**Kick-off: walking toy robot with a wired handset**

A consumer toy brand wants a helmeted space-ranger robot for children of five and up, made under contract and sold under its own label. The child stands it on the floor and drives it from a handset on a cord. Plan for 100,000 a year.

What it must do:
- Walk forward and backward on a hard indoor floor, covering a metre in 40 s or less.
- Raise and lower its gun arm by at least 70° as it walks. The other arm is posed by hand through at least 80° and stays put.
- Play eight sounds, chosen on the handset, and light its visor and gun with them.
- Run on 3 V from household cells, drawing about 1.5 W when walking, for at least 5 hours of walking per set.

Limits:
- Robot no taller than 400 mm, for the shelf. Handset no wider than 70 mm, for small hands.
- Robot, handset and cells together under 900 g.
- It stands on a 5° slope, facing up or down.

Abuse and safety, to ISO 8124-1:
- A 70 N pull on the head and a 15 N sideways push on the hanging free hand break nothing.
- Nothing is harmed if a child holds the legs, forces the gun arm, presses forward and backward together, or puts a cell in the wrong way round.
- Any gap between moving parts that admits a 5 mm rod must also admit a 12 mm rod, at every position.
- The cell compartment opens only with a tool, and any loosened fastener stays on the cover.

Cost: no more than 9 US dollars ex works, without cells.

The maker is a toy moulding and assembly contractor. Moulds that simply open and shut are strongly preferred; every side action has to earn its place. Assembly is by hand at benches, with jigs but no individual fitting.

---

**How to walk both ways without balancing**

A robot that lifts its feet has to shift its weight from side to side, which takes more mechanism and falls over more easily. I keep both feet on the floor on free rollers. The legs swing in opposition, and whichever foot is braked stays put while the other rolls on. One-way ratchets in the rollers would be the simplest brake, but they walk forward only. I therefore use a friction brake timed by the crank. Reversing the motor then reverses the walk.

The hips are at 195 mm and the ankles at 25 mm. A crank of 2.5 mm throw works in a slot in each thigh, 30 mm below the hip. This swings the leg asin(2.5/30) = 4.8° each way and gives a stride of 5 × 170/30 = 28 mm. Two strides a turn at 60 rpm is 57 mm/s before slip, against the 25 mm/s I need.

A foot fixed rigidly to its leg would tilt by the same 4.8°, and over the 77 mm wheelbase one roller would lift by 6.4 mm. Each foot therefore hangs on a pin, and a link as long as the leg, 16 mm ahead of it, keeps the sole level. With 0.1 mm of play at each end of the link, the foot can still pitch by 0.2/16 rad, or 0.7°.

In each foot a spring presses a pawl on the rear tyre. The spring gives about 2.9 N at 10 mm from the pivot, and the tyre's reaction acts at 13 mm, so about 2.2 N reaches the rubber. Friction lifts the nose in one direction and drags it in harder in the other. I estimate 1.4 N of hold walking forward and 2.8 N backward. A push rod on the crank pin lifts the pawl for half of each turn.

**One motor for everything**

The cost aim settles this. A second motor for the gun arm would add 18 g and two more cores in the cord. Instead a 14:42 gear pair off the crank shaft drives a rod and a 10 mm lever, which raise the arm 80° and lower it again every three seconds. The price is that the arm moves only while the robot walks.

I allow 0.6 N at each foot, which is 0.1 N m at the hip. That is 3.3 N at the crank pin and 8 mN m of crank torque per leg. The gun arm, about 50 g, needs 0.05 N m: 5 N at the lever, some 32 mN m at its gear and 11 mN m at the crank. The total is below 30 mN m. A 130-size motor gives 1 mN m at 8,000 rpm. Through 24/8 × 35/10 × 35/10 × 36/10 = 132:1, at 61% efficiency, that makes 80 mN m at 60 rpm.

If a child holds the legs, a spring-loaded face clutch in the third gear slips at about 0.11 N m at the crank. One leg held at mid-swing then puts 0.11/0.0025 = 44 N on the crank pin. The pin is 4 mm acetal, loaded 1.3 mm from its root, so it sees about 9 MPa. Nearer the ends of the swing the crank has more leverage and the force climbs. The last gear mesh carries 0.11/0.009 = 12 N on module 0.5 teeth 3.5 mm wide, or about 25 MPa. Acetal and nylon gears alternate down the train, and the three axes between motor and crank are 2 mm steel pins. The crank shaft is 4 mm bolt steel in two sintered bushes. A collar on the gearbox round each crank stops the thigh at both ends of its swing, so a forced leg bears on the housing there.

The gun arm has its own release. Two noses on the slit lever sit in grooves of the shoulder shaft and spring out when the arm is forced, at an estimated 0.2 N m. The free arm turns against a rubber ring squeezed by 22%, and a lug stops it at 0 and 90°.

**Power in the child's hand**

Cells in the robot would add 132 g to what the legs carry, so they go in the handset. Five hours at 0.5 A is 2.5 Ah. AA cells give less than that at this drain. Two D cells side by side are 68.4 mm, and with two 1.8 mm walls they reach 72 mm, over the limit. Two C cells take 52.7 mm and give a handset 59 mm wide.

Each drive button bends a bronze leaf from a contact on minus to one on plus, and each leaf feeds one motor lead. With both pressed, both leads are on plus and the cells are not shorted. With both released, the motor is shorted and stops. A rib stands 1 mm ahead of each plus plate, so only a cell's raised pole reaches it and a reversed cell makes no contact. A resettable fuse is to guard the supply, but isn't in the model yet. Eight ABS keys press carbon pills in a silicone mat.

The 3 mm cord has six cores: two each for motor, speaker and lamps. A grommet and a crimped stop hold it at both ends. In the chest a small board splits it to plug-in leads. One pair goes up the neck, and another runs through a slot in the shoulder shaft, down the arm and through the gun's grip.

**Shells that open and shut**

At this volume the plastic pieces are moulded, the contacts stamped or bent from wire, and the gear pins and axles bought as standard dowels. The outer shells are 1.8 mm ABS, which is tough, takes paint and can be cemented. Torso, helmet and gun split into front and back halves. Arms and legs split into inner and outer halves, so links and rods lie in an open leg during assembly. Slots, wells and relief follow the direction of opening. I spend side actions where a hole must cross that direction, as at the ankle pins and the gun's grip. Visor and muzzle are clear red styrene, and the free hand is soft PVC. One tapping screw, 2.6 × 8 mm, serves in 47 places, which suits the benches and the cost.

The head's rectangular neck ends in a flange 2.6 mm thick, trapped under the torso's roof. A 70 N pull puts 35 N on each side, about 3.1 mm from the middle of the stem's 2.6 mm side wall. Over 16 mm of wall that is roughly 7 MPa, bending and tension together. The push on the hand makes 15 × 0.13 = 2 N m at the shoulder, or about 280 N in the single shoulder screw.

**Putting it together**

The gearbox is filled from one side and closed with four screws, then the cranks and the hip rod are pressed in. Each leg is built open on the gearbox: inner half, link and push rod, outer half. The finished foot is then pinned on. Gun, arms and head are closed separately. Everything is laid in the torso front, the leads are plugged in, and the back goes on with six screws. The handset is built face down. Its door is held by a hook and a captive M2.5 screw in a brass insert. Torso, head, arms, gun and handset can be unscrewed for repair; to open a leg, its hip clip, foot and cemented knee cover have to come off first.

**Check against the brief**

- A metre in 40 s: to be tested. It is 18 s without slip, and the weaker forward brake is the doubt.
- Gun arm: met, 80° for the 70° asked. Free arm: travel met, 90° for 80°; its holding friction is to be tested.
- Sounds and lights: eight keys, a speaker and two lamps are provided; the circuit on the handset board is not yet drawn, and loudness and brightness are to be tested.
- 3 V: met, by two 1.5 V cells in series. 1.5 W: to be tested, on an estimated 0.5 A. Five hours: to be tested.
- Height: met, 350 mm of 400. Handset width: met, 59 mm of 70.
- Mass: estimated at 730 g, to be weighed.
- 5° slope: to be tested. With the mass centre near 160 mm and the rear rollers 33 mm behind the ankles, it should tip at about 12° with its arms down, but on free rollers it also relies on the brake not to roll away.
- Head pull and hand push: to be tested. The neck is lightly loaded, at 7 MPa, or some 14 in its sharp corner, against about 40 for ABS, but the torso's roof, the floor under the shoulder screw and the soft wrist are not proved.
- Held legs and forced arm: to be tested for slip torque, with the legs also held near the ends of their swing, where the load on the crank pin has first to be worked out. Both buttons together: the contacts allow it without a short, but the board's tracks to them must be drawn before this is met. Reversed cell: met by the guard ribs, which keep its flat end 1 mm off the plate.
- Finger gaps: **missed**. In front of the thigh and behind it the gap to the skirt is about 7 mm and changes by 3 mm each way, so it takes a 5 mm rod and never a 12 mm one. I accepted this to hide the hips inside the skirt. It can pinch a finger, so the robot can't be released until the skirt ends some 20 mm below the hips, where the thighs move only 20 × 2.5/30 = 1.7 mm each way, and closes round them tightly enough to keep the 5 mm rod out through the whole swing. Both rods must then be tried there and round the hips. The new hem has still to be worked out. Merely cut off at 175 mm, the skirt would stand about 8 mm in front of the thigh, 11 mm behind it and 6 mm outside it, so on all three sides it needs a ledge that comes in to between 1.7 and 3.3 mm from the thigh at mid-swing. The lower rear peg that holds the gearbox, now at 170 mm, has to move up, and the seam's lips and the trim have to end above the hem. The model doesn't have this change yet: it still has the old skirt with the 7 mm gap. The hanging arms miss too: they pass the skirt's sides at about 5 to 6 mm, the gun hand passes the thigh at about 10 mm, and the gap to the chest narrows from over 12 mm at the waist to about 2 mm in the armpits. Body or arms must be reshaped so that no gap there lies between 5 and 12 mm.
- Cell door: met. Its screw needs a driver, and once loose its 2.5 mm thread can't slip back through the door's tapped hole.
- Cost: not costed. The single motor, the single screw size and the mostly open-and-shut moulds serve it.
- No individual fitting: not shown. The press fits go down to 0.02 mm, at the output gear, so their tolerances have to be worked out and tried on first mouldings.

design.py (build123d, millimetres) builds the pieces and their assembly, and ends with product, the parts list, where each made piece names the folder of its shop programs. Its other words: bodies: what moves as one, the first standing still; joins: how the copies of a body hold; joints: a tree, each at 0 in the pose drawn; stops: copies that meet at the end of a range; loops: pins that close a linkage; couples: gears, screws, belts and cables; followers: pushed along until they touch; rolls: how it runs on the floor; springs: their two ends; cables: drawn only; order: each copy with the way it comes from, and how far; show: about six seconds of the product at work; along: threaded on before the wire is fixed; beside: lies by the product; bends: pressed aside as the other moves; yearly: how many are made in a year; spec: the ratings, loads, sizes and flows of such a product; drives: what moves each axis; tools: tool points with their payload. Part 1 of 4:

FILE: design.py
"""Walking toy robot with a wired handset: moulded shells round a gearbox with one motor."""
import functools
import math
from bisect import bisect
from collections import namedtuple
from itertools import accumulate

from build123d import *


# A sculpted body: rows of (z, x0, x1, y0, y1, fullness), the axis that its halves part along, and whether its lower end is open.
Form = namedtuple("Form", "rows pull open_below")

# ---- Mouldings and their screws
WALL = 1.8
SKIN_DRAFT, RIB_DRAFT = 2.0, 0.6
FIT = 0.2  # play between mouldings that sit in one another
SCREW_D, SCREW_L, SCREW_HEAD_D, SCREW_HEAD_H = 2.6, 8, 4.9, 2.16  # pan-head tapping screw
PILOT_D, CLEAR_D, BOSS_D = 2.2, 2.9, 5.4
WELL_D, WELL_OUT_D, WELL_FLOOR, SPIGOT = 5.6, 8.2, 1.6, 1.0  # each boss enters the end of its screw well
LIP_H, LIP_DEPTHS, LIP_PLAY = 1.3, (0.85, 1.6), 0.08  # stepped lip in a seam: its height, and how far its faces lie under the skin
LEAD_IN = 0.4  # chamfer of eyes, bores and pins
CORNER_R, ROOT_R = WALL / 2, 0.5  # inside corners between walls, and at the roots of ribs and bosses
SHUT_DRAFT = 3.5  # sides of a notch along which the mould's halves shut on each other
GATE_ROOM = 0.5  # left free for the vestige of a gate

# ---- Axes: heights above the floor and distances from the middle
SHOULDER_Z, ARM_X, LEG_X, FOOT_X = 270, 64.5, 30, 32
HIP_Z, CRANK_Z, ANKLE_Z = 195, 165, 25
THROW, LINK_Y = 2.5, -16  # crank radius; the link runs this far ahead of the leg's axis
GUN_SWING, LEFT_SWING = 80, 90

# ---- Torso
TORSO = Form(tuple((z, -half, half, -front, back, n) for z, half, front, back, n in (
    (158, 50.5, 34, 34, 3.2), (176, 51, 35, 34, 3.2), (188, 48.5, 33.5, 32.5, 3), (199, 45, 31.5, 30.5, 2.9),
    (209, 40, 29, 28, 2.8), (221, 38, 28.5, 28, 2.8), (231, 40.5, 30.5, 29, 2.8), (243, 45.5, 33.5, 31, 3),
    (256, 48, 33, 32, 3.2), (272, 48, 28, 29, 3.4), (281, 47, 23.5, 25, 3.4), (285, 42.5, 21, 22, 3.2), (287, 33, 19, 19.5, 3))), "y", True)
TORSO_TOP, TORSO_TRIM = TORSO.rows[-1][0], 0.9  # belt, hem, plates and frames stand this far proud
BELT_Z, HEM_BEAD_Z, HIP_PLATE_Z, HIP_PLATE_X = (208, 222), (159.5, 162), (174.5, 182.5), 36.5
PANEL = ((-21, 258), (21, 258), (27.8, 275.8), (-27.8, 275.8))  # window of the chest slats
PANEL_SLOTS, PANEL_SLOT_H = (262.2, 266.9, 271.6), 1.6
GRILLE_Z, GRILLE_SIZE, BUCKLE_SIZE, GRILLE_HOLE_D, GRILLE_PITCH = 215.5, (31, 9.5), (42, 18), 1.5, (3.8, 2.6)
INLAY_RIM, INLAY_T = 1.3, 1.3  # flange of an inlay behind the wall
TRIM_PADS = (  # x0, x1, z0, z1 of the instrument blocks on chest, belly and skirt
    (-21, -8, 242.5, 252), (-28.5, -20, 248, 251), (17.5, 22.5, 247, 252), (25, 31, 245.5, 249.5), (32.5, 38.5, 250, 253.5),
    (-4, 4, 226.5, 232), (17, 26, 225.5, 230), (-28.5, -21, 226, 228.5), (-28.5, -26.3, 223.5, 227), (28, 33, 226, 228), (31, 33, 223.5, 227),
    (24.5, 32.5, 201.5, 204.5), (24.5, 33, 196.5, 199), (25, 39, 184.5, 193.5), (-19.8, -4.2, 171, 173), (-34, -21.5, 196.5, 199.5),
    (-23, -21, 198, 206.5), (-27.5, -25.8, 201, 206.5), (-31.5, -29.8, 201, 206), (-34, -29, 185, 189.5))
TRIM_STUDS = ((-35.5, 253, 2.6), (-34, 247.5, 2.8), (-26, 245, 2.8), (-10, 229, 4.4), (10, 229, 4.4), (36, 203.5, 2.4), (38, 198, 2.6), (-12, 172, 7))
TRIM_PLATES = (((6.5, 199), (17.5, 199), (16.5, 203.5), (8, 203.5)), ((8, 187), (16.5, 187), (18.5, 192), (5.5, 192)),
               ((-31, 178), (-23, 178), (-21.5, 193), (-28.5, 193)), ((6, 169.5), (29, 169.5), (32.5, 178.5), (10, 178.5)))
TRIM_PIPES = (((-12, 206), (-12, 190), (-17.5, 185.5)), ((-7.2, 206), (-7.2, 189), (-11.5, 184.5)), ((-2.4, 206), (-2.4, 186), (-5.5, 182.5)))
YOKE = ((23.5, 256), (42, 268), (44, 281), (36, 284), (8, 284), (8, 279.6), (32, 279.6))  # one side of the shoulder plate
CHEST_STRIPE = ((10.5, 237), (30, 237), (43, 246))
BELT_KNOB = (213, 9)  # height and diameter of the knob on each side of the belt
TORSO_LIPS = ((-1, 163, 254), (1, 163, 254))  # edge of the seam, from and to
GUARD_Z, GUARD_EDGE_Y = (199, 200.7), 20  # ribs behind the hips that keep fingers out of the chest
SEAT_D, SEAT_X = 17.4, 44  # half-round shoulder seats
TORSO_SCREWS = ((23, 280.5, -6), (35, 250, -12), (27, 214, -9))  # x, z and the y at which boss and well meet
SPEAKER_D, SPEAKER_Z, SPEAKER_Y, SPEAKER_H = 40, 252, -24.5, 6.3
SPEAKER_TAGS = ((13.5, 2), (13, -5))  # solder tags: to the side of its middle, and below it
JUNCTION_AT, JUNCTION_SIZE, JUNCTION_HOLES = (21.5, -14.4, 232.5), (21, 25), ((6, -7), (6, 7))
BOARD_T, BOARD_HOLE_D = 1.6, 2.8
PIN_PITCH, PIN_HOLE_D, SOCKET_SIDES, SOCKET_H, PLUG_H = 1.5, 0.73, (-2.2, 1.3), 4.5, 6.2  # JST ZH top-entry connectors
INLET_AT, OUTLET_X, OUTLET_PITCH = (0.8, 3.75), -7.1, 5.8  # first pins on the junction board
CORD_D, LEAD_D, CORD_ENTRY, BUSH_D = 3, 0.8, (22, 236), 6  # the cord enters the back at this x and z
BUSH_LIP, CORD_STOP_D, CORD_STOP_L = 1.5, 8, 4  # a stop crimped on the cord bears on each bush from inside

# ---- Head
HELMET = Form(tuple((z, -half, half, -front, back, n) for z, half, front, back, n in (
    (287.1, 17, 17, 17, 2), (295, 17.5, 18, 17.5, 2), (300, 19.8, 22.5, 20, 2.1), (305, 21.5, 25.5, 22, 2.2), (313, 23.2, 26, 24, 2.3),
    (323, 24, 25.5, 25.5, 2.4), (333, 22.5, 22.5, 23.5, 2.4), (341, 17.8, 17, 18.5, 2.2), (346.5, 10.5, 10, 11, 2.1), (348.7, 4, 4, 4, 2))), "y", False)
HELMET_TRIM = 0.7  # neck ribs, chin strap and visor frame stand this far proud
VISOR = ((-18.5, 324.5), (18.5, 324.5), (17.8, 333), (10, 336.5), (-10, 336.5), (-17.8, 333))
FACE = ((-18, 313), (-7.5, 313), (-5.5, 315), (5.5, 315), (7.5, 313), (18, 313), (18.5, 321), (-18.5, 321))
EAR_Z, EAR_D, CREST_W, NECK_RIBS, CHIN_STRAP_Z = 321, 19, 12, (289, 292, 295), (305, 312)
MOUTH, MOUTH_SLOTS = ((4.5, 302), (7, 306), (7, 311.5), (5, 314)), (  # mouthpiece; x0, x1, z0, z1 of its slots and of the chin's vents
    (-4.2, 4.2, 311, 312.2), (-3, 3, 308.6, 309.8), (-2.2, -1, 303.2, 306.4), (1, 2.2, 303.2, 306.4))
FACET_PITCH, FACET_GAP, FACET_Z = (4.8, 2.9), 0.8, 327.3  # diamonds on the visor, and their lowest row
INLAY_BACK_Y = -9.5  # the flanges of visor and face end here
NECK_HALF, NECK_DEPTH, NECK_FLANGE, NECK_WALL = 10, 8, 3, 2.6
HELMET_SCREW_Z, HELMET_PIN_Z, EYE_LAMP_AT = 306, 341, (0, 4, 329)

# ---- Arms: origin on the shoulder axis in the seam, x outward
UPPER_ARM = ((-77, -8.5, 12, -12.5, 12.5, 2.4), (-63, -10.5, 14, -14, 14, 2.4), (-51, -9.3, 12.3, -12.5, 13, 2.4), (-43, -9.3, 12, -12.5, 13, 2.4),
             (-33, -11.5, 13, -14.5, 14.5, 2.5), (-22, -13.3, 13.5, -15.3, 15.3, 2.7), (-11, -14, 13.8, -15.3, 15.3, 3.2), (0, -14, 14, -15.2, 15.2, 3.6),
             (8, -14, 13, -13, 13, 3.6), (12.5, -13.5, 10, -8.7, 8.7, 3.4), (14.6, -12.5, 5.5, -4.5, 4.5, 3))
LEFT_ARM = Form(((-94, -6.3, 8, -9.3, 9.3, 2.4), (-86, -6.3, 8.2, -9.6, 9.6, 2.4), *UPPER_ARM), "x", False)
GUN_ARM = Form(((-120, -3.5, 7.5, -9, 9, 2.8), (-116, -5.7, 10.3, -13, 13, 3), (-108, -7, 12, -14.5, 14.5, 3), (-99, -8, 11.5, -14, 14, 2.8),
                (-92, -6.6, 9, -10.5, 10.5, 2.5), (-86, -6.3, 8.4, -9.8, 9.8, 2.4), *UPPER_ARM), "x", False)
CAP_Z, ELBOW_RINGS, CUFF_Z, BICEPS_RIBS = (-13, -20), (-51.5, -47), (-92.5, -85.5), (-34.5, -31.5, -28.5, -25.5, -22.5)
ARM_SCREWS, FIST_SCREW, ARM_PAD_D, ARM_PAD_X = (-28, -66), -90, 22, -16
ARM_LIPS = ((-1, -84, -10), (1, -84, -10))
HUB_KEY, HUB_KEY_L, WIRE_HOLE_D, WIRE_HOLE_Z = 8, 4, 2.4, -6.3  # square key of a shoulder coupling
WIRE_SLOT_W, PLUG_WINDOW = 1.2, (4.2, 3.4)  # the gun lamp's plug passes the arm's window, and its leads are laid in the shaft's slot
SLEEVE_X, SLEEVE_L, SLEEVE_BORE = -42, 12, 1.9  # grips the gun lamp's leads in the shoulder
HUB_D, HUB_FLANGE_D, HUB_FLANGE_T, HUB_LUG_R, HUB_LUG_W, RING_BORE, RING_CORD = 17, 23, 2.8, 16.5, 5, 14, 2
RING_SEAT_D = 14.3  # the ring is stretched on it, and the torso squeezes it by 22%
SHAFT_D, DETENT_D, DETENT_R = 9, 3, 5.55  # shoulder shaft at its tip; the round noses of its detent, and the radius on which they stand
WRIST_Z, WRIST_PEG_Z, WRIST_HOLE_D, WRIST_TAB = -94.2, -87.5, 3, (8, 2.4)  # tab
HAND = Form(((-130, -5.5, -3.2, -5, 5, 2.4), (-127, -4.6, 0.6, -8, 8, 2.6), (-118, 0, 6.8, -10.5, 10.5, 2.8), (-111, 1.2, 10.3, -11.5, 11.5, 2.8),
             (-105, 0, 11.3, -11.5, 11.5, 2.6), (-99, -3.5, 9, -10.5, 10.5, 2.4), (WRIST_Z, -5.5, 7.5, -8.7, 8.7, 2.4)), "y", False)
THUMB = Form(((-111.5, -2.8, 0, -10, 1, 3.6), (-109, -3.8, 1.4, -12, 1, 4), (-103, -5, 3.4, -12.6, 1, 4), (-95.8, -4.4, 3.5, -9.3, 1, 3.4)), "y", False)

# ---- Gun: origin on the barrel's axis over the grip, muzzle toward -z
GUN_AT, GUN_TILT, GUN_HALF_H = (-70.8, -27, 166), 6.5, 11
GUN_PLAN = ((8.5, -27), (10.8, -13), (11.3, 7), (12.8, 8), (12.8, 21), (10, 27.5))
BARREL_R, BARREL_Z, BARREL_RINGS, BARREL_SLOT = (6.6, 5.9), (-25, -55), (-33, -36, -39, -42, -45, -48, -51), (4, -49, -33)
LENS_D, LENS_Z = 8, (-62.5, -29.5)
GRIP_AT, GRIP_SIZE, GRIP_END_Y, GRIP_PEG = (-67.5, 164), (8, 15), 4, (-4, 160.5, 3)  # x and z; peg y, z and diameter
GUN_SCREWS = (17.5, -15.5)

# ---- Legs: origin on the floor in the seam, x outward
LEG = Form(((21, -15.5, 19.5, -22, 11.5, 3.2), (33, -16.3, 19.6, -22, 17.5, 3), (46, -16.6, 19.6, -22, 21, 2.8), (60, -17.8, 19.4, -22.5, 22, 2.7),
            (78, -18.8, 19.3, -23.5, 24.5, 2.6), (94, -17.2, 16.8, -22.5, 23, 2.6), (105, -14.3, 14.3, -21, 20, 2.8), (129, -14.3, 14.3, -21, 20, 2.8),
            (137, -18, 16, -22.8, 21.5, 2.7), (149, -19.7, 17.5, -23.5, 23, 2.7), (162, -19.7, 16.3, -22.5, 22, 2.4), (180, -19.7, 12, -22.5, 18, 3),
            (195, -19.7, 7.5, -22.5, 14, 3.2), (201, -19.3, 6, -22, 11, 3.2), (205, -16, 3.5, -17, 6, 3)), "x", True)
SHIN_TRIM = ((-1, 47.5), (30, 48), (30, 54.6), (4.8, 55), (4.8, 87), (14, 95), (30, 95.5), (30, 103.6), (-1, 104))
CALF_FIN = ((-5, 68), (4, 70), (6, 82), (2, 92), (-6, 90), (-8, 80))
KNEE = Form(((105, -14.6, 14.6, -15.2, 1, 2.5), (108, -15.6, 15.6, -16.3, 1, 2.6), (117, -15.8, 15.8, -16.9, 1, 2.6),
             (125.5, -15.6, 15.6, -16.3, 1, 2.6), (128.5, -14.8, 14.8, -15.4, 1, 2.5)), "y", False)
KNEE_EDGE_Y, KNEE_PEGS, KNEE_PEG_D, KNEE_SEAM = -7, (111, 123), 3, (0.6, 0.3)
KNEE_DISC, KNEE_RIBS, THIGH_PLATE = (3, 117, 13), (-3.2, 0, 3.2), (-8, 10, 134, 155)  # y, z and diameter; ribs across it; plate on the outer side
THIGH_TAB_Y, THIGH_TAB_Z = -3, {-1: 151.2, 1: 148.2}  # tongues that cross between the thighs
LEG_SCREWS, LEG_SCREW_Y, LEG_GUIDES = (177, 98, 60), 9.5, (185, 150, 70)
LEG_LIPS = ((-1, 49, 102),)  # down the shin; hip rod, knee cover and ankle pin align the rest of the seam
LINK_X, PUSH_ROD_X, LINK_T, LINK_W, PUSH_ROD_W = -3.3, -10, 3, 4.4, 6  # inner faces and sizes of link and push rod
HIP_ROD_D, HIP_ROD_L, HIP_PAD_X, CRANK_PIN_D, CRANK_D = 4, 83, 9.2, 4, 9.6
STOP_D, STOP_PLAY = 13, 0.1  # the gearbox's collar round each crank, on which the thigh's pocket stops at both ends of its swing
CLIP_GROOVE_D, CLIP_D, CLIP_T, CLIP_X = 3.2, 7, 0.6, LEG_X + HIP_PAD_X + 0.15  # DIN 6799 clip on each end of the hip rod
STUB_D, STUB_ROOT_D, STUB_STEP_X = 5, 7.2, LEG_X + LINK_X - 0.4  # the gearbox's stub for a link, thickened up to the link's face
RUN = 0.2  # running play of moulded eyes
LINK_RUN = 0.1  # at the four corners of leg and link: 0.7 degrees of pitch while the weight is on the legs

# ---- Feet: origin on the floor under the ankle
SOLE_PLAN, SOLE_Z = ((0, -63), (20, -59.5), (31, -39), (31, 44), (26, 49)), (4, 12)
FOOT_SIDE_TOP, FOOT_SLOPE = 37, ((-57, 12), (-20, 37))
INSTEP, INSTEP_HALF, TOE_V = ((20, -61), (26, -55.5), (31, -48), (35.5, -40.5)), 18.7, 3.2  # top and toe of each step
COLLAR_TOP, COLLAR_PLAN, COLLAR_OPENING = 44, ((0, -32.5), (20, -29.3), (22, -26), (22, 25), (19.5, 28)), (19.5, -24.2, 23)
WHEEL_D, WHEEL_W, WHEEL_YS, RIM_D, AXLE_D, AXLE_L = 20, 12, (-44, 33), 16, 2, 20  # wheelbase and axles
WHEEL_WEB = 1.4  # its corners to hub and rim are rounded by half of it
FOOT_EDGE = 0.8  # chamfer of the foot upper's lower edge, which clears the sole's rounded corner
ANKLE_PIN_D, ANKLE_PIN_X, ANKLE_KNURL = 3, (-26.8, 27.2), (3.13, 7.3)
KEEPER_X, KEEPER_YS, KEEPER_RIB = (6.7, 9.2), ((-60, -39), (28, 47)), (14.5, 2.2)  # webs from toe and heel that stand on the axles
FOOT_SCREWS = ((15.2, -46, 11, 12), (16.5, 38, 25, 9))  # x, y, height at which boss and well meet, pilot depth
PAWL_AT, PAWL_T, PAWL_PIN_D, PAWL_PIN_X, PAWL_NOSE_ANGLE, PAWL_SPRING_Y, ROD_TIP_R = (13, 13.5), 2, 3, 21.4, 50, 3, 2.5
PAWL_SPRING = dict(wire=0.4, outer=4.6, active_coils=5, free_length=11)

# ---- Gearbox: y and z as on the robot, all
BOX_HALF, BOX_WALL = 9.5, 1.6
BOX_OUTLINE = ((-25, 157), (-21.5, 153.4), (4, 153.4), (8, 147.5), (23.5, 147.5), (23.5, 243), (10, 254), (10, 276), (5, 281.6),
               (-12, 281.6), (-18, 276), (-18, 222), (-25, 191))
BOX_SCREWS = ((-18.2, 158.2), (16, 155), (14, 241), (2.5, 255))
BOX_PEGS, BOX_PEG_D = ((-25, 183, 3), (-18, 226.5, 1.6), (23.5, 170, 3), (23.5, 225, 1.6)), 4.2  # where the torso's pegs enter, and how far
# Standard centres, with the backlash taken off the wheels' teeth: contact ratio 1.4, and over 1 with all play of bores, pins and slot taken up
MODULE, SHIFT, BACKLASH, TIP_CUT = 0.5, 0.3, 0.1, {8: 0.05, 10: 0.025}  # the smallest pinions are topped to keep a land of 0.2
MOTOR_TEETH, CROWN_TEETH, PINION_TEETH, WHEEL_TEETH, OUTPUT_TEETH, ARM_PINION_TEETH, ARM_TEETH = 8, 24, 10, 35, 36, 14, 42
CLUTCH_BEARING, SECOND_BEARING, ARM_GEAR_BEARING = 31, 84, 146.1  # direction of each axis from the one before, from +y toward +z
GEAR_PIN_D, GEAR_PIN_L, GEAR_BORE, GEAR_END, END_PLAY, WEB_DEPTH = 2, 18, 2.1, 7.4, 0.1, 1.7  # gears end this far from the middle
CRANK_SHAFT_D, CRANK_SHAFT_L, CRANK_FLAT = 4, 32.6, 1  # a flat this far from the axis at each end, on opposite sides, times the cranks
GEAR_SEAT_AF, GEAR_SEAT_X = 4.4, (2.4, 7.2)  # hexagon that drives the output gear and stops it
# The lid is set by the clutch's pin in a close hole and the second gear's in a slot that points at it; the crown's pin has room all round
LID_SLOT_PLAY, LID_HOLE_PLAY = 0.15, 0.2
OUTPUT_HUB_X = 6.8  # the output gear's hub ends 0.7 short of the housing, for its gate; the cranks take the shaft's thrust
BUSH_PRESS, ROD_PRESS, LIGHT_PRESS, PIN_PRESS, GEAR_PRESS = 0.08, 0.06, 0.04, 0.03, 0.02
BEARING_D, BEARING_L, BEARING_X, BEARING_FLANGE = 6, 4, 7.5, (9, 1.5)  # flanged bush of the crank shaft, and its inner end
# The clutch is a closed unit: wheel and spring sit on the pinion's sleeve behind a push-on ring
CLUTCH_D, CLUTCH_X, CLUTCH_SEAT_X, CLUTCH_SLEEVE_D, CLUTCH_POCKET = 10.4, -0.8, -2, 4.4, (3.1, 4.15)
CLUTCH_TEETH, CLUTCH_RISE, CLUTCH_RAMP, CLUTCH_RADII = 6, 0.5, 30, (3.2, 4.8)  # its dogs
CLUTCH_SPRING = dict(wire=0.6, outer=7.8, active_coils=2.5, free_length=9.2)  # 7.1 N seated, 7.8 N on the dogs' tips: 0.11 N m at the crank
CLUTCH_RING, CLUTCH_RING_X = (4, 9, 0.6), -6.2  # bore, outside and height, and the shoulder that it is pushed against
NEST_D, NEST_X, SHAFT_LEAD = 14.6, 3, 0.8  # holds the arm lever within 0.6 of its axis until the shoulder shaft enters it
LEAD_HOLE_D = 5.2  # passes the motor's plug
LEVER_FACE_X, CRANK_FACE_X = -3, 17.4  # the faces that carry their pins
LEVER_L, ARM_PIN_D, ARM_EYE_D, ARM_ROD_X, ARM_JOURNAL_D = 10, 3.2, 5.4, (-6.9, -3.5), 5
ARM_ROD_W, ARM_ROD_RIB = 4.3, (1.8, 2.2)  # a rib keeps the rod from buckling before the detent slips
ARM_ROD_SET = 0.5  # its middle is set back to pass the bend in the gearbox's front wall
CROWN_RADII, CROWN_TIP_X, CROWN_ROOT_X, CROWN_BACK_X = (5.8, 7), 1.65, 2.9, 4.3
CLUTCH_WHEEL_X, OUTPUT_X, ARM_GEAR_X, SECOND_WHEEL_X = (-5.3, -3.1), (1.4, 4.9), (-2.4, 0.9), 5.3  # faces of the wheels
MOTOR_SIZE, MOTOR_SHAFT_D, MOTOR_FLAT, MOTOR_TAB_Y, MOTOR_FACE_Z, PINION_L = (15, 20, 25), 2, 1.5, 8.5, 207, 5  # 130 motor with a D-cut shaft

# ---- Handset: origin under the middle of its lower end, keys toward +z
HANDSET_W, HANDSET_L, HANDSET_ARCH, HANDSET_T, HANDSET_SEAM = 59, 147, 8, 32, 12  # thickness and seam
HANDSET_AT, RUNNER_X, RUNNER_H = (150, -8), (7.6, 9.8), 4  # its place beside the robot; ribs on its lower end
KEY_SIZE, KEY_PITCH, KEY_ROWS, KEY_TOP, KEY_TRAVEL = 8.4, 10.6, (134.6, 124), 35.5, 1
KEY_COLOURS = (("Blue", "#38a9c9"), ("Amber", "#e6b422"), ("Green", "#149650"), ("Orange", "#e2541b"),
               ("Red", "#cc1f24"), ("Violet", "#63308f"), ("Pink", "#eab8c0"), ("Yellow", "#e8c81e"))
ARROW_SIDE, ARROW_X, ARROW_Y, ARROW_TOP, ARROW_TRAVEL = 16.5, 12, 101, 34.5, 1
KEY_RECESS, ARROW_RECESS, RECESS_DEPTH = (46, 25.5), (48, 21), 0.7
GUIDE_Z, FLANGE_T, KEY_BOARD_Z = 27.2, 1.2, 20
KEY_BOARD_SIZE, KEY_BOARD_Y, KEY_BOARD_SCREWS = (50, 62.5), 110.75, (84, 113.5)
CASE_SCREWS, CASE_LIPS = ((21, 8), (15, 146.3), (22.4, 74.8)), ((12, 67), (81, 138))
CELL_D, CELL_L, CELL_X, CELL_Y, CELL_Z = 26.2, 50, 13.25, 19.7, 15.6  # C cell, IEC R14
DOOR_Y, DOOR_HALF, DOOR_T, LATCH_W, DOOR_SCREW_Y, DOOR_HOOK_HALF = (13, 70), 26.6, 1.6, 22, 6.2, 5
CAPTIVE_D, CAPTIVE_L, CAPTIVE_NECK, CAPTIVE_HEAD = 2.5, 10, (1.8, 6), (5, 2.1)  # the door's screw, M2.5, with a neck and a pan head
INSERT_D, INSERT_L = 3.5, 4  # it is turned through the door's tapped hole, which then keeps it by the neck, and into a brass insert
LEAF_T, LEAF_W, LEAF_Y, LEAF_Z = 0.25, 5.4, (-17.5, 12), 23.6  # motor contacts, with y from their button's middle
LEAF_FREE, STEM_GAP = 5, 0.55  # bent up by 5 degrees, a leaf presses its rest contact with 0.25 N and bows to 0.3 under the stem
LEAF_TAIL, LEAF_SLOT = (4.4, 2.6), (5, 0.7)  # its tail is soldered in a plated slot, and bears 280 MPa at a full press
STAPLE_D, STAPLE_SPAN, REST_STAPLE_Y, LIVE_STAPLE_Y, LEAF_GAP = 0.8, 8, 8, 10.6, 0.6  # 0.45 N on the live contact
TERMINAL_T, TERMINAL_W, TERMINAL_SCREW_Y = 0.5, 7, 75.2
STRAP_T, STRAP_W, STRAP_HALF, STRAP_Y, STRAP_SCREW_Y = 0.5, 8, 16.8, 13.1, 9  # strap between the cells
CELL_NUB, CELL_PLAY = 1.5, 1.5  # height of the plus pole; a knocked cell meets a rib before its spring is solid
CELL_GUARD = 1  # a rib stands this far ahead of each plus plate, so that a cell laid the wrong way round makes no contact
CELL_SPRING = dict(wire=0.6, outer=6.5, active_coils=4, free_length=10.5)  # 7 N on the longest cell and 5 N on the shortest
MAT_SIZE, MAT_T, MAT_SQUEEZE, MAT_VENT = (46.4, 24.6), 1, 0.2, (1, 0.3)
PILL_D, PILL_T = 3, 0.5  # carbon pill under each dome


# ================================================================ Shapes that many pieces share
X, Y, Z = Vector(1, 0, 0), Vector(0, 1, 0), Vector(0, 0, 1)
ACROSS = {"x": (Plane.YZ, 1), "y": (Plane.XZ, -1), "z": (Plane.XY, 1)}  # sketch planes: (y, z), (x, z) and (x, y)


def tan(angle):
    return math.tan(math.radians(angle))


def polar(radius, angle, centre=(0, 0)):
    return centre[0] + radius * math.cos(math.radians(angle)), centre[1] + radius * math.sin(math.radians(angle))


def shape(points, r=0):
    """A flat outline through points, its corners rounded by r."""
    points = list(points)
    area = sum(a[0] * b[1] - a[1] * b[0] for a, b in zip(points, points[1:] + points[:1]))
    face = Face(Wire.make_polygon([(*p, 0) for p in (points if area > 0 else points[::-1])]))
    return face.fillet_2d(r, face.vertices()) if r else face


def rect(u0, u1, v0, v1, r=0):
    return shape(((u0, v0), (u1, v0), (u1, v1), (u0, v1)), r)


def disc(u, v, d):
    return Face(Wire.make_circle(d / 2, Plane((u, v, 0))))


def both_sides(half):
    """A whole outline from its half at positive u."""
    return (*half, *((-u, v) for u, v in half[::-1] if u))


def inset(points, by):
    """An outline with each edge moved inward."""
    points = list(points)
    turn = math.copysign(1, sum(a[0] * b[1] - a[1] * b[0] for a, b in zip(points, points[1:] + points[:1])))
    out = []
    for before, p, after in zip(points[-1:] + points, points, points[1:] + points[:1]):
        m, n = (Z.cross(Vector(b) - Vector(a)).normalized() * turn for a, b in ((before, p), (p, after)))
        corner = Vector(p) + (m + n) * (by / (1 + m.dot(n)))
        out.append((corner.X, corner.Y))
    return out


def stroke(points, width):
    """A band of even width along a line of points."""
    ways = [Z.cross(Vector(b) - Vector(a)).normalized() for a, b in zip(points, points[1:])]
    sides = [(m + n) * (width / 2 / (1 + m.dot(n))) for m, n in zip(ways[:1] + ways, ways + ways[-1:])]
    edge = [[(p[0] + s * o.X, p[1] + s * o.Y) for p, o in zip(points, sides)] for s in (1, -1)]
    return shape(edge[0] + edge[1][::-1])


def prism(face, axis, start, end, draft=0):
    """A sketch drawn out along an axis from start to end, narrowing by the draft."""
    plane, sense = ACROSS[axis]
    base = plane.offset(start * sense) * face
    way = plane.z_dir * (sense * (end - start))
    if not draft:
        return Solid.extrude(base, way)
    return Solid.extrude_taper(base if base.normal_at().dot(way) > 0 else -base, way, draft)


def block(x0, x1, y0, y1, z0, z1):
    return Solid.make_box(abs(x1 - x0), abs(y1 - y0), abs(z1 - z0), Plane((min(x0, x1), min(y0, y1), min(z0, z1))))


def peg(at, way, d, length, draft=0):
    """A round post or hole from a point, narrowing by the draft (widening, if that is negative)."""
    plane = Plane(Vector(at), z_dir=way)
    return Solid.make_cone(d / 2, d / 2 - length * tan(draft), length, plane) if draft else Solid.make_cylinder(d / 2, length, plane)


def mouth(at, way, d, lead=LEAD_IN):
    """The lead-in of a hole that starts at a point."""
    return peg(Vector(at) - way * 0.1, way, d + 2 * lead + 0.2, lead + 0.2, 45)


def turned(profile, axis=Axis.Z):
    """A solid of revolution from (radius, place along the axis)."""
    plane = Plane(axis.position, x_dir=Y if axis.direction == X else X, z_dir=axis.direction)
    return Solid.revolve(Face(Wire.make_polygon([plane.from_local_coords((r, 0, h)) for r, h in profile])), 360, axis)


def united(solids):
    solids = list(solids)
    return solids[0].fuse(*solids[1:]).solids() if len(solids) > 1 else solids


def far_face(solid, way):
    """The face that lies furthest along a way."""
    return solid.faces().sort_by(Axis((0, 0, 0), way))[-1]


def coved(room, way, r=CORNER_R):
    """A room with rounded corners between its walls and its floor, which lies furthest along way."""
    return room.fillet(r, far_face(room, way).edges())


def rooted(room, ribs):
    """A room with ribs and bosses standing in it, rounded where they meet its walls."""
    left = room.cut(*ribs).solid()
    on = lambda solid, edge: any(shell.distance_to(edge @ 0.5) < 0.002 for shell in solid.shells())
    return left.fillet(ROOT_R, [edge for edge in left.edges() if any(on(rib, edge) for rib in ribs) and on(room, edge)])


def common(solid, others):
    found = solid.intersect(Compound(list(others)))
    return [s for part in (found if isinstance(found, list) else [found] if found else []) for s in part.solids()]


# ---- Screw joints. "at" is where the two mouldings meet, "way" points toward the screw's head.
def boss(at, way, reach):
    return peg(Vector(at) + way * SPIGOT, -way, BOSS_D, reach + SPIGOT, -RIB_DRAFT)


def pilot(at, way, depth):
    return peg(Vector(at) + way * (SPIGOT + 0.1), -way, PILOT_D, depth + SPIGOT + 0.1, RIB_DRAFT)


def well_wall(at, way, reach):
    return peg(at, way, WELL_OUT_D, reach, -RIB_DRAFT)


def well(at, way, reach=60, hole=CLEAR_D):
    """Socket for the boss, hole for the shank, and the well that the driver goes down."""
    at = Vector(at)
    return [peg(at - way * 0.1, way, BOSS_D + FIT, SPIGOT + 0.1), peg(at, way, hole, SPIGOT + WELL_FLOOR + 1),
            peg(at + way * (SPIGOT + WELL_FLOOR), way, WELL_D, reach, -RIB_DRAFT)]


def tie(at, way, toward, width, reach, length=6):
    """A web that joins a boss or a well to the wall beside it."""
    return Solid.extrude_taper(Plane(Vector(at) + way * reach, x_dir=toward, z_dir=-way) * rect(0, length, -width / 2, width / 2), -way * reach, RIB_DRAFT)


def screw_place(at, way, above=SPIGOT + WELL_FLOOR):
    return Plane(Vector(at) + way * above, z_dir=way).location


# ---- Sculpted bodies
@functools.cache
def fine_rows(form, count=400):
    """Rows at small even steps, on curves that pass through the given rows and never overshoot them."""
    rows = form.rows
    steps = [math.hypot(b[0] - a[0], max(abs(v - u) for u, v in zip(a[1:5], b[1:5]))) for a, b in zip(rows, rows[1:])]
    rates = [[(v - u) / h for u, v in zip(a, b)] for a, b, h in zip(rows, rows[1:], steps)]
    slopes = [rates[0], *([2 * p * q / (p + q) if p * q > 0 else 0 for p, q in zip(a, b)] for a, b in zip(rates, rates[1:])), rates[-1]]
    starts, out = [0, *accumulate(steps)], []
    for i in range(count + 1):
        s = starts[-1] * i / count
        k = min(bisect(starts, s) - 1, len(steps) - 1)
        t, h = (s - starts[k]) / steps[k], steps[k]
        out.append([(1 + 2 * t) * (1 - t) ** 2 * a + t * (1 - t) ** 2 * h * p + t * t * (3 - 2 * t) * b + t * t * (t - 1) * h * q
                    for a, b, p, q in zip(rows[k], rows[k + 1], slopes[k], slopes[k + 1])])
    return out


def row_at(form, z, wall=0):
    """The row at a height, for the surface that lies wall inside the skin (outside it, if negative)."""
    fine = fine_rows(form)
    k = min(max(bisect([r[0] for r in fine], z), 1), len(fine) - 1)
    t = min(max((z - fine[k - 1][0]) / (fine[k][0] - fine[k - 1][0]), 0), 1)
    here = [z, *(a + (b - a) * t for a, b in zip(fine[k - 1][1:], fine[k][1:]))]
    near = [(r, math.copysign(math.sqrt(wall ** 2 - (r[0] - z) ** 2), wall)) for r in (*fine, here) if abs(r[0] - z) <= abs(wall)]
    pick = min if wall > 0 else max
    return [z, *(s * pick(s * r[i] - rise for r, rise in near) for i, s in zip((1, 2, 3, 4), (-1, 1, -1, 1))), here[5]]


def spans(form, row, side):
    """Middle and half width of a row in the seam, and its height over the seam on one side."""
    (u0, u1), heights = (row[1:3], row[3:5]) if form.pull == "y" else (row[3:5], row[1:3])
    return (u0 + u1) / 2, (u1 - u0) / 2, abs(heights[side > 0])


def skin_height(form, side, u, z):
    """How far the skin stands from the seam over a point of it."""
    row = row_at(form, z)
    middle, half, high = spans(form, row, side)
    return high * (1 - (abs(u - middle) / (half - high * tan(SKIN_DRAFT))) ** row[5]) ** (1 / row[5])


def section(form, row, side, lean, shear, below):
    """Half a rounded section, leaning in from the seam and carried on below it."""
    middle, half, high = spans(form, row, side)
    lean = min(lean, 0.5 * half / high)
    turns = [k * math.pi / 400 for k in range(1, 400)]
    rises = [math.sin(t) ** (2 / row[5]) * high for t in turns]
    fine = [(half + lean * below, -below), *(((half - lean * h) * math.copysign(abs(math.cos(t)) ** (2 / row[5]), math.cos(t)), h)
                                             for t, h in zip(turns, rises)), (-half - lean * below, -below)]
    place = lambda u, h: Vector(*((u, side * h) if form.pull == "y" else (side * h, u)), shear * h)
    fine = [place(middle + u, h) + Z * row[0] for u, h in fine]
    run = [0, *accumulate((b - a).length for a, b in zip(fine, fine[1:]))]
    spots = [(bisect(run, s := run[-1] * k / 16) - 1, s) for k in range(1, 16)]
    points = [fine[0], *(fine[i] + (fine[i + 1] - fine[i]) * ((s - run[i]) / (run[i + 1] - run[i])) for i, s in spots), fine[-1]]
    ways = [place(-lean, way).normalized() * (run[-1] / 16) for way in (1, -1)]
    return Edge.make_spline(points, ways, parameters=list(range(17)), scale=False)


@functools.cache
def skin(form, side, wall=0.0, past=1.0):
    """One half of a body (side 0: all of it), or of the room wall inside it. The room runs past an open end; both ends have draft."""
    low = form.rows[0][0] + (wall if not form.open_below else -past * (wall > 0))
    high = form.rows[-1][0] - wall
    ends = (0.15 * wall, -0.15 * wall) if wall < 0 else (0, 0)
    low, high = low - ends[0] * (not form.open_below), high - ends[1]
    fine = [row_at(form, low + (high - low) * (1 - math.cos(k * math.pi / 240)) / 2, wall) for k in range(241)]
    run = [0, *accumulate(math.hypot(b[0] - a[0], max(abs(v - u) for u, v in zip(a[1:5], b[1:5]))) for a, b in zip(fine, fine[1:]))]
    count, rows = min(max(round(run[-1] / 4.5), 12), 36), []
    for i in range(count + 1):
        k = min(bisect(run, s := run[-1] * i / count), len(run) - 1)
        rows.append([a + (b - a) * (s - run[k - 1]) / (run[k] - run[k - 1]) for a, b in zip(fine[k - 1], fine[k])])
    wires = []
    for i, row in enumerate(rows):
        shear = tan(1.5) * (1 - 2 * (row[0] - low) / (high - low))
        if side:
            arch = section(form, row, side, tan(SKIN_DRAFT), shear, 1.0 + 0.2 * wall)
            wires.append(Wire([arch, Edge.make_line(arch @ 1, arch @ 0)]))
        else:
            wires.append(Wire([section(form, row, s, tan(SKIN_DRAFT), 0, 0) for s in (1, -1)]))
    return Solid.make_loft(wires)


def beyond_seam(form, side):
    return prism(rect(-200, 200, -200, 400), form.pull, 0, -side * 100)


def seam_strip(form, edge, z0, z1, depths):
    """The strip of the seam that lies between two depths under the skin, along its edge at negative or positive u."""
    count, column = round((z1 - z0) / 4), (1 if form.pull == "y" else 3) + (edge > 0)
    heights = [z0 + (z1 - z0) * k / count for k in range(count + 1)]
    a, b = (Edge.make_spline([(row_at(form, z, depth)[column], z, 0) for z in heights]) for depth in depths)
    return Face(Wire([a, Edge.make_line(a @ 1, b @ 1), b, Edge.make_line(b @ 0, a @ 0)]))


def rebates(form, lips):
    """Steps in the wall of the half on the negative side, for the other half's lips."""
    return [prism(seam_strip(form, edge, z0 - 0.3, z1 + 0.3, (LIP_DEPTHS[0] - LIP_PLAY, WALL + 0.5)), form.pull, 0.5, -LIP_H - FIT) for edge, z0, z1 in lips]


def half_shell(form, side, relief=(), inside=(), outside=(), cuts=(), lips=(), ribs=()):
    """A moulded half: the skin with its raised trim, hollowed round its bosses and ribs, with its windows and holes.
    relief: (height, solids) pairs; the skin is raised by that height inside the solids. ribs: inner walls, rounded at their roots."""
    room = rooted(skin(form, side, WALL), ribs) if ribs else skin(form, side, WALL)
    with BuildPart() as shell:
        add(skin(form, side))
        for height, areas in relief:
            add(common(skin(form, side, -height), united(areas)))
        add(beyond_seam(form, side), mode=Mode.SUBTRACT)
        if outside:
            add(list(outside))
        inside = united(inside)
        add(room.cut(*inside) if inside else room, mode=Mode.SUBTRACT)
        if proud := inside and common(beyond_seam(form, side), inside):
            add(proud)
        if lips and side > 0:
            add([prism(seam_strip(form, *lip, LIP_DEPTHS), form.pull, 0, -LIP_H) for lip in lips])
        elif lips:
            add(rebates(form, lips), mode=Mode.SUBTRACT)
        if cuts:
            add(united(cuts), mode=Mode.SUBTRACT)
    return shell.part


def window(outline, grow=0.0):
    """The opening for an inlay in a front half: it widens toward the inside."""
    return prism(shape(inset(outline, -grow - 0.25)), "y", -3, -45, RIB_DRAFT)


def inlay(form, outline, sunk, holes=()):
    """A piece that fills a window from behind, with a flange that is cemented on the inside of the wall."""
    with BuildPart() as piece:
        add(common(skin(form, -1, sunk), [window(outline, INLAY_RIM)]))
        add(block(-60, 60, -44, -2.5, outline[0][1] - 30, outline[0][1] + 30).cut(window(outline, -FIT / 2), skin(form, -1, WALL + 0.05)), mode=Mode.SUBTRACT)
        add(skin(form, -1, WALL + INLAY_T), mode=Mode.SUBTRACT)
        add([block(-60, 60, INLAY_BACK_Y, 5, 200, 360), *holes], mode=Mode.SUBTRACT)
    return piece.part


# ================================================================ Torso
def on_front(face, draft=0, start=-0.5):
    return prism(face, "y", -start, -45, draft)


def band(form, side, z0, z1, half=60):
    """Room for a raised band right round a half, with draft on its edges."""
    return prism(rect(-half, half, z0, z1), form.pull, -side * 0.5, side * 40, 0.7)


def hip_plates(side):
    return [prism(rect(s * HIP_PLATE_X, s * 60, *HIP_PLATE_Z, 1), "y", -side * 0.5, side * 40, 0.7) for s in (1, -1)]


def belt_knobs(side):
    z, d = BELT_KNOB
    return [peg((s * 34, 0, z), X * s, d, 12).cut(block(-50, 50, -side * 0.5, -side * 20, z - d, z + d)) for s in (1, -1)]


def mirrored(points):
    return [[(s * u, v) for u, v in points] for s in (1, -1)]


def grille_outline(size=GRILLE_SIZE, corner=2.5):
    w, h = size[0] / 2, size[1] / 2
    return tuple((u, GRILLE_Z + v) for u, v in both_sides(((w - corner, -h), (w, corner - h), (w, h - corner), (w - corner, h))))


def torso_screws():
    return [Vector(s * x, y, z) for x, z, y in TORSO_SCREWS for s in (1, -1)]


def torso_openings(side):
    """Half of each shoulder seat and of the neck's rectangular hole."""
    half = NECK_HALF + (NECK_DEPTH + FIT + 0.5) * tan(SHUT_DRAFT)  # the stem's corners keep their play at the hole's floor
    neck = prism(rect(-half, half, TORSO_TOP - 3, TORSO_TOP + 3), "y", -side * 0.5, side * (NECK_DEPTH + FIT), SHUT_DRAFT)
    return [neck, *(peg((s * (SEAT_X - 1), 0, SHOULDER_Z), X * s, SEAT_D, 8) for s in (1, -1))]


def torso_inside(side):
    """What both halves carry: thick shoulder seats, ribs that stop the arms, and pegs that hold the gearbox."""
    stop_y, stop_z = tuple(Vector(HUB_LUG_R - 2, HUB_LUG_W / 2).rotate(Axis.Z, -LEFT_SWING / 2))[:2]
    out = []
    for s in (1, -1):
        out.append(prism(rect(s * (SEAT_X - 0.3), s * 55, SHOULDER_Z - 12, SHOULDER_Z + 12), "y", side * 30, 0, RIB_DRAFT))
        out.append(prism(rect(s * (SEAT_X - 4), s * 52, SHOULDER_Z + stop_z - 0.2, SHOULDER_Z + stop_z + HUB_FLANGE_T), "y", side * (stop_y + 19),
                         side * stop_y, RIB_DRAFT))
    for y, z, reach in BOX_PEGS:
        if y * side > 0:
            out += [peg((0, y, z), Y * side, BOX_PEG_D + 2.2, 20, -RIB_DRAFT), peg((0, y - side * reach, z), Y * side, BOX_PEG_D, reach + 1)]
    return out


def torso_peg_cores(side):
    return [peg((0, y - side * (reach + 0.4), z), Y * side, PILOT_D, skin_height(TORSO, side, 0, z) - abs(y) + reach - 1.4, RIB_DRAFT)
            for y, z, reach in BOX_PEGS if y * side > 0]


def junction_screws():
    return [Vector(JUNCTION_AT) + Vector(u, 0, v) for u, v in JUNCTION_HOLES]


def make_torso_front():
    low = [band(TORSO, -1, *BELT_Z), band(TORSO, -1, *HEM_BEAD_Z), *(on_front(shape(p), 0.6, 6) for p in mirrored(YOKE)),
           *(on_front(stroke(p, 3.8), 0.6, 8) for p in mirrored(CHEST_STRIPE)), on_front(rect(-6.2, 6.2, 280, 284.5), 0, 12),
           *hip_plates(-1), on_front(shape(inset(PANEL, -2)), 0, 12)]  # frame of the slats
    pads = [*(rect(*p, 0.5) for p in TRIM_PADS), *(disc(*p) for p in TRIM_STUDS), *(shape(p, 0.6) for p in TRIM_PLATES),
            *(stroke(p, 1.6) for p in TRIM_PIPES), *(rect(x - 0.8, x + 0.8, 234.5, 255) for x in (-8.4, -5.6, -2.8, 0, 2.8, 5.6, 8.4))]
    buckle = rect(-BUCKLE_SIZE[0] / 2, BUCKLE_SIZE[0] / 2, GRILLE_Z - BUCKLE_SIZE[1] / 2, GRILLE_Z + BUCKLE_SIZE[1] / 2, 6)
    high = [Face(buckle.outer_wire(), [buckle.outer_wire().offset_2d(-2.2)]),
            *(rect(s * x - 0.9, s * x + 0.9, 212, 218.5) for x in (27, 30) for s in (1, -1)),  # belt clasps
            *(stroke(((x, 170.3), (x + 3.3, 177.7)), 1.6) for x in (8.8, 13.2, 17.6, 22, 26.4)),  # vent bars
            *(rect(x - 0.6, x + 0.6, 185.5, 192.5) for x in (27, 29.5, 32, 34.5, 37)),
            *(rect(x - 0.6, x + 0.6, 244, 250.5) for x in (-18.3, -15.8, -13.3, -10.8)),
            shape(inset(TRIM_PLATES[2], 1.7), 0.5), disc(*TRIM_STUDS[-1][:2], 3),  # raised fields on the skirt's plate and emblem
            *(rect(s * x - 0.7, s * x + 0.7, 280.5, 283) for x in (27.5, 30, 32.5, 35) for s in (1, -1))]  # shoulder vents
    seat = peg((0, SPEAKER_Y + 2.5, SPEAKER_Z), -Y, SPEAKER_D + 3, 20, -RIB_DRAFT).cut(  # lower half of a ring
        peg((0, SPEAKER_Y + 3, SPEAKER_Z), -Y, SPEAKER_D + FIT, 3), peg((0, SPEAKER_Y + 1, SPEAKER_Z), -Y, SPEAKER_D - 2, 22, RIB_DRAFT),
        prism(rect(-30, 30, SPEAKER_Z + 3, SPEAKER_Z + 30), "y", -15, -45, RIB_DRAFT))
    bosses = [*torso_screws(), *(p - Y * SPIGOT for p in junction_screws())]
    return half_shell(TORSO, -1, [(TORSO_TRIM, low), (1.4, [on_front(f, 0, 10) for f in pads]), (2.1, [*(on_front(f, 0, 10) for f in high), *belt_knobs(-1)])],
                      inside=[*torso_inside(-1), *(boss(p, Y, 30) for p in bosses)], lips=TORSO_LIPS, ribs=[seat],
                      cuts=[*torso_openings(-1), *torso_peg_cores(-1), window(PANEL), window(grille_outline()),
                            *(pilot(p, Y, skin_height(TORSO, -1, p.X, p.Z) + p.Y - 2.4) for p in bosses)])


def cord_seat_y():
    return round(skin_height(TORSO, 1, *CORD_ENTRY)) - 2


def cord_entry(grow=0.0):
    return peg((CORD_ENTRY[0], cord_seat_y() - grow / 2, CORD_ENTRY[1]), Y, BUSH_D + 4 + grow, 10, -1)


def make_torso_back():
    """The back is plain but for belt, hem and plates"""
    on_back = lambda face: prism(face, "y", 10, 45)
    low = [band(TORSO, 1, *BELT_Z), band(TORSO, 1, *HEM_BEAD_Z), *hip_plates(1),
           on_back(shape(both_sides(((13, 244), (24, 258), (24, 272))), 2)), *(on_back(rect(-16, 16, z, z + 2.5, 1)) for z in (178, 184, 190))]
    guards = [prism(rect(s * (BOX_HALF + 1.5), s * 50, *GUARD_Z, 0.7), "y", 36, GUARD_EDGE_Y, RIB_DRAFT) for s in (1, -1)]
    x, z = CORD_ENTRY
    return half_shell(TORSO, 1, [(TORSO_TRIM, low), (2.1, belt_knobs(1))], lips=TORSO_LIPS, ribs=guards,
                      inside=[*torso_inside(1), *(well_wall(p, Y, 55) for p in torso_screws()), peg((x, cord_seat_y() - WALL, z), Y, BUSH_D + 7, 12, -1),
                              *(tie((p.X, 0, p.Z), Y, Z, 7, 26) for p in torso_screws()[:2])],
                      cuts=[*torso_openings(1), *torso_peg_cores(1), *(c for p in torso_screws() for c in well(p, Y)),
                            cord_entry(), peg((x, 15, z), Y, BUSH_D, 20)])


def make_chest_panel():
    reach = lambda z: PANEL[1][0] + (z - PANEL[1][1]) * (PANEL[2][0] - PANEL[1][0]) / (PANEL[2][1] - PANEL[1][1]) - 2.5
    slots = [prism(rect(s * 0.8, s * reach(z), z - PANEL_SLOT_H / 2, z + PANEL_SLOT_H / 2), "y", -18, -40) for z in PANEL_SLOTS for s in (1, -1)]
    return inlay(TORSO, PANEL, 0.3, holes=slots)


def make_belly_grille():
    du, dv = GRILLE_PITCH
    spots = [((i - (n - 1) / 2) * du, GRILLE_Z + j * dv) for j, n in ((-1, 6), (0, 7), (1, 6)) for i in range(n)]
    return inlay(TORSO, grille_outline(), 0.3, holes=[peg((u, -18, v), -Y, GRILLE_HOLE_D, 20) for u, v in spots])


# ================================================================ Head
HELMET_SCREW = Vector(0, -8, HELMET_SCREW_Z)


def neck_stem(side):
    z0, z1 = TORSO_TOP - WALL - NECK_WALL - 0.1, TORSO_TOP - WALL - 0.1
    outline = both_sides(((NECK_HALF + NECK_FLANGE, z0), (NECK_HALF + NECK_FLANGE, z1), (NECK_HALF, z1), (NECK_HALF, TORSO_TOP + 1.3)))
    return prism(shape(outline), "y", 0, side * NECK_DEPTH, 1.5)


def neck_passage(side):
    return prism(rect(NECK_WALL - NECK_HALF, NECK_HALF - NECK_WALL, TORSO_TOP - 8, TORSO_TOP + 4), "y", -side * 0.5, side * (NECK_DEPTH - WALL), SHUT_DRAFT)


def helmet_trim(side):
    """Ribs of the neck, crest and ear caps."""
    ribs = [prism(rect(-30, 30, z - 1, z + 1), "y", -side * 0.5, side * 30, 0.6) for z in NECK_RIBS]
    crest = prism(rect(-CREST_W / 2, CREST_W / 2, 339 if side < 0 else 318, 360), "y", -side * 0.5, side * 35, 1)
    ears = [peg((s * 18, 0, EAR_Z), X * s, EAR_D, 12).cut(block(-40, 40, -side * 0.5, -side * 20, 300, 345)) for s in (1, -1)]
    return ribs, crest, ears

def make_helmet_front():
    ribs, crest, ears = helmet_trim(-1)
    low = [*ribs, band(HELMET, -1, *CHIN_STRAP_Z), on_front(shape(inset(VISOR, -2.2)), 0.6, 3)]
    mouthpiece = on_front(Face(shape(both_sides(MOUTH)).outer_wire(), [rect(*slot, 0.4).outer_wire() for slot in MOUTH_SLOTS]), 0, 15)
    slot_floor = on_front(shape(inset(both_sides(MOUTH), 0.5)), 0, 15)
    rivets = [on_front(disc(s * 14.5, 308.5, 2.2), 0, 10) for s in (1, -1)]
    return half_shell(HELMET, -1, [(HELMET_TRIM, low), (1.4, [crest, slot_floor, *rivets]), (2.0, [mouthpiece, *ears])], outside=[neck_stem(-1)],
                      inside=[boss(HELMET_SCREW, Y, 25), peg((0, 2, HELMET_PIN_Z), -Y, 2.6, 25, -RIB_DRAFT)],
                      cuts=[neck_passage(-1), window(VISOR), window(FACE), pilot(HELMET_SCREW, Y, 15.5)])


def make_helmet_back():
    ribs, crest, ears = helmet_trim(1)
    lamp = Vector(EYE_LAMP_AT)
    socket = peg(lamp - Y, Y, 8.4, 30, -RIB_DRAFT).cut(  # the lamp's flange sits in its mouth, and the leads leave by the slit
        peg(lamp - Y * 2, Y, 5.85, 2), peg(lamp - Y, Y, 5, 32, RIB_DRAFT),
                                                       prism(rect(-1.6, 1.6, lamp.Z - 8, lamp.Z), "y", lamp.Y - 2, lamp.Y + 10, RIB_DRAFT))
    return half_shell(HELMET, 1, [(HELMET_TRIM, [*ribs, band(HELMET, 1, *CHIN_STRAP_Z)]), (1.4, [crest]), (2.0, ears)], outside=[neck_stem(1)],
                      inside=[well_wall(HELMET_SCREW, Y, 40), socket, peg((0, 0, HELMET_PIN_Z), Y, 5, 25, -RIB_DRAFT)],
                      cuts=[neck_passage(1), *well(HELMET_SCREW, Y), peg((0, -1, HELMET_PIN_Z), Y, 2.7 + FIT, 15, RIB_DRAFT)])


def make_visor():
    du, dv = FACET_PITCH
    diamond = inset(((du / 2, 0), (0, dv), (-du / 2, 0), (0, -dv)), FACET_GAP / 2)
    spots = [((i - (n - 1) / 2) * du, FACET_Z + j * dv) for j, n in enumerate((7, 6, 5)) for i in range(n)]
    with BuildPart() as visor:
        add(inlay(HELMET, VISOR, 0.7))
        add(common(skin(HELMET, -1, 0.2).cut(skin(HELMET, -1, 1.2)), [on_front(shape([(u + a, v + b) for a, b in diamond]), 0, 10) for u, v in spots]))
    return visor.part


def make_face_plate():
    nose = prism(shape(((-3.3, 315.6), (3.3, 315.6), (1.5, 320.6), (-1.5, 320.6)), 1), "y", -23.5, -27.4, 8)
    with BuildPart() as face:
        add(inlay(HELMET, FACE, 0.9))
        add(nose)
    return face.part


# ================================================================ Arms
def hub_pocket(grow=0.0):
    half = (HUB_KEY + FIT + grow) / 2
    return prism(rect(-half, half, -half, half), "x", ARM_PAD_X - 1, ARM_PAD_X + HUB_KEY_L + grow / 2, RIB_DRAFT)


def arm_screws(form):
    return [Vector(0, 0, z) for z in (*ARM_SCREWS, *([FIST_SCREW] if form is GUN_ARM else []))]


def arm_half(form, side, inside=(), cuts=(), trim=()):
    """The outer (+1) or inner (-1) half of an arm, with shoulder cap, elbow rings and cuff."""
    out, screws = X * side, arm_screws(form)
    near_seam = lambda y, z0, z1, x: block(-side * 0.5, side * x, y * 5, y * 25, z0, z1)
    if side > 0:
        cap = prism(rect(-30, 30, CAP_Z[0], 30), "x", -0.5, 25, 1)
    else:  # the cap's edge rises a little toward the armpit
        cap = prism(shape(((0.5, CAP_Z[0] - 0.3), (-25, CAP_Z[0] + 0.3), (-25, 30), (0.5, 30))), "y", -30, 30)
    low = [cap, band(form, side, *CUFF_Z, 30), *(near_seam(-1, z, z + 1.3, 3) for z in (-77, -74.5, -72)), *trim]
    high = [*(band(form, side, z, z + 3.4, 30) for z in ELBOW_RINGS), *(near_seam(-1, z - 1, z + 1, 3.4) for z in BICEPS_RIBS)]
    if side > 0:
        high += [prism(rect(-11, 11, z, z + 2.6, 1), "x", 6, 25) for z in (-6, -0.5, 5)]  # louvres of the cap
        return half_shell(form, side, [(0.8, low), (1.5, high)], outside=[peg((11, 0, -47.3), X, 8, 3.8, 8)],  # elbow stud
                          inside=[*(boss(p, -X, 20) for p in screws), *inside], lips=ARM_LIPS,
                          cuts=[*(pilot(p, -X, skin_height(form, 1, 0, p.Z) - 1.8) for p in screws), *cuts])
    pad = Vector(ARM_PAD_X, 0, 0)
    return half_shell(form, side, [(0.8, low), (1.5, high)], outside=[peg(pad, X, ARM_PAD_D, 3.3, -10)], lips=ARM_LIPS,
                      inside=[*(well_wall(p, out, 20) for p in screws), peg(pad + X * (HUB_KEY_L + WELL_FLOOR), -X, 13.8, 4), *inside],
                      cuts=[*(c for p in screws for c in well(p, out)), hub_pocket(), peg(pad, X, CLEAR_D, 8), *cuts])


def wrist_slot(side):
    w, t = WRIST_TAB
    return prism(rect(-w / 2 - FIT / 2, w / 2 + FIT / 2, WRIST_Z - 1, WRIST_Z + 3), "x", -side * 0.5, side * (t + FIT) / 2)


def make_left_arm_outer():
    t = WRIST_TAB[1] + FIT
    post = [peg((t / 2, 0, WRIST_PEG_Z), X, 4.2, 10, -RIB_DRAFT), peg((-t / 2 - 1, 0, WRIST_PEG_Z), X, WRIST_HOLE_D - FIT, t + 2)]  # pins the hand
    return arm_half(LEFT_ARM, 1, inside=post, cuts=[wrist_slot(1)])


def make_left_arm_inner():
    t = WRIST_TAB[1] + FIT
    return arm_half(LEFT_ARM, -1, inside=[peg((-t / 2, 0, WRIST_PEG_Z), -X, 5.4, 10, -RIB_DRAFT)],
                    cuts=[wrist_slot(-1), peg((0, 0, WRIST_PEG_Z), -X, WRIST_HOLE_D, 4.4)])


def grip(grow=0.0, y0=GUN_AT[1] + GUN_HALF_H - 1, y1=GRIP_END_Y, r=0):
    """The gun's grip, in the robot's own frame."""
    (x, z), (w, h) = GRIP_AT, GRIP_SIZE
    return prism(rect(x - w / 2 - grow, x + w / 2 + grow, z - h / 2 - grow, z + h / 2 + grow, r), "y", y0, y1, RIB_DRAFT)


def grip_slot(side):
    """Half of the opening that takes the grip, in the arm's frame."""
    (x, z), (w, h) = GRIP_AT, GRIP_SIZE
    reach, z = -x - ARM_X + side * (w + FIT) / 2, z - SHOULDER_Z
    draft = SHUT_DRAFT if side > 0 else RIB_DRAFT  # the outer half's is deep: it fits the grip at its floor and widens toward the seam
    wider = (abs(reach) + 0.5) * (tan(draft) - tan(RIB_DRAFT))
    return prism(rect(-20, GRIP_END_Y + FIT + wider, z - (h + FIT) / 2 - wider, z + (h + FIT) / 2 + wider), "x", -side * 0.5, reach, draft)


def plug_window():
    (w, h), top = PLUG_WINDOW, WIRE_HOLE_Z + WIRE_HOLE_D / 2
    return prism(rect(-w / 2, w / 2, top - h, top, 0.4), "x", ARM_PAD_X + 7, ARM_PAD_X, RIB_DRAFT)


def fist_half(side):
    y, z, d = GRIP_PEG
    at = Vector(-GRIP_AT[0] - ARM_X + side * (GRIP_SIZE[0] + FIT) / 2, y, z - SHOULDER_Z)
    fingers = [prism(rect(v - 2.4, v + 2.4, -117, -104, 2), "x", side * 2, side * 20) for v in (-8.7, -2.9, 2.9, 8.7)]
    cheek = prism(rect(-20, GRIP_END_Y, at.Z - 1.6, at.Z + 1.6), "x", side * 16, at.X, RIB_DRAFT)  # bears on the grip
    if side < 0:
        return arm_half(GUN_ARM, side, [cheek], [grip_slot(side), plug_window()], fingers)
    with BuildPart() as half:
        add(arm_half(GUN_ARM, side, [cheek], [grip_slot(side)], fingers))
        add(peg(at + X, -X, d, GRIP_SIZE[0] + 0.8, RIB_DRAFT))  # passes through the grip
    return half.part


def make_right_arm_outer():
    return mirror(fist_half(1), Plane.YZ)


def make_right_arm_inner():
    return mirror(fist_half(-1), Plane.YZ)


def palm_hollow():
    rim = rect(-6.3, 8.3, -118.5, -98.5, 6)
    return prism(rim, "x", 0, 7, 25).fuse(prism(rim, "x", 0, -40, -1))


def make_left_hand():
    w, t = WRIST_TAB
    with BuildPart() as hand:
        add(skin(HAND, 0))
        add(skin(THUMB, -1).cut(beyond_seam(THUMB, -1)))
        add([palm_hollow(), prism(shape(both_sides(((0, WRIST_Z - 0.05), (15, WRIST_Z - 0.3), (15, WRIST_Z + 1)))), "x", -15, 15)], mode=Mode.SUBTRACT)
        with BuildSketch(Plane.XZ):  # tab that the wrist pins
            add(rect(-t / 2, t / 2, WRIST_Z - 0.6, WRIST_PEG_Z + 3.6))
        extrude(amount=w / 2, both=True, taper=1)
        add(peg((-t, 0, WRIST_PEG_Z), X, WRIST_HOLE_D, 2 * t), mode=Mode.SUBTRACT)
    return hand.part


# ================================================================ Gun
GUN_TURN = Rot(0, GUN_TILT, 0)
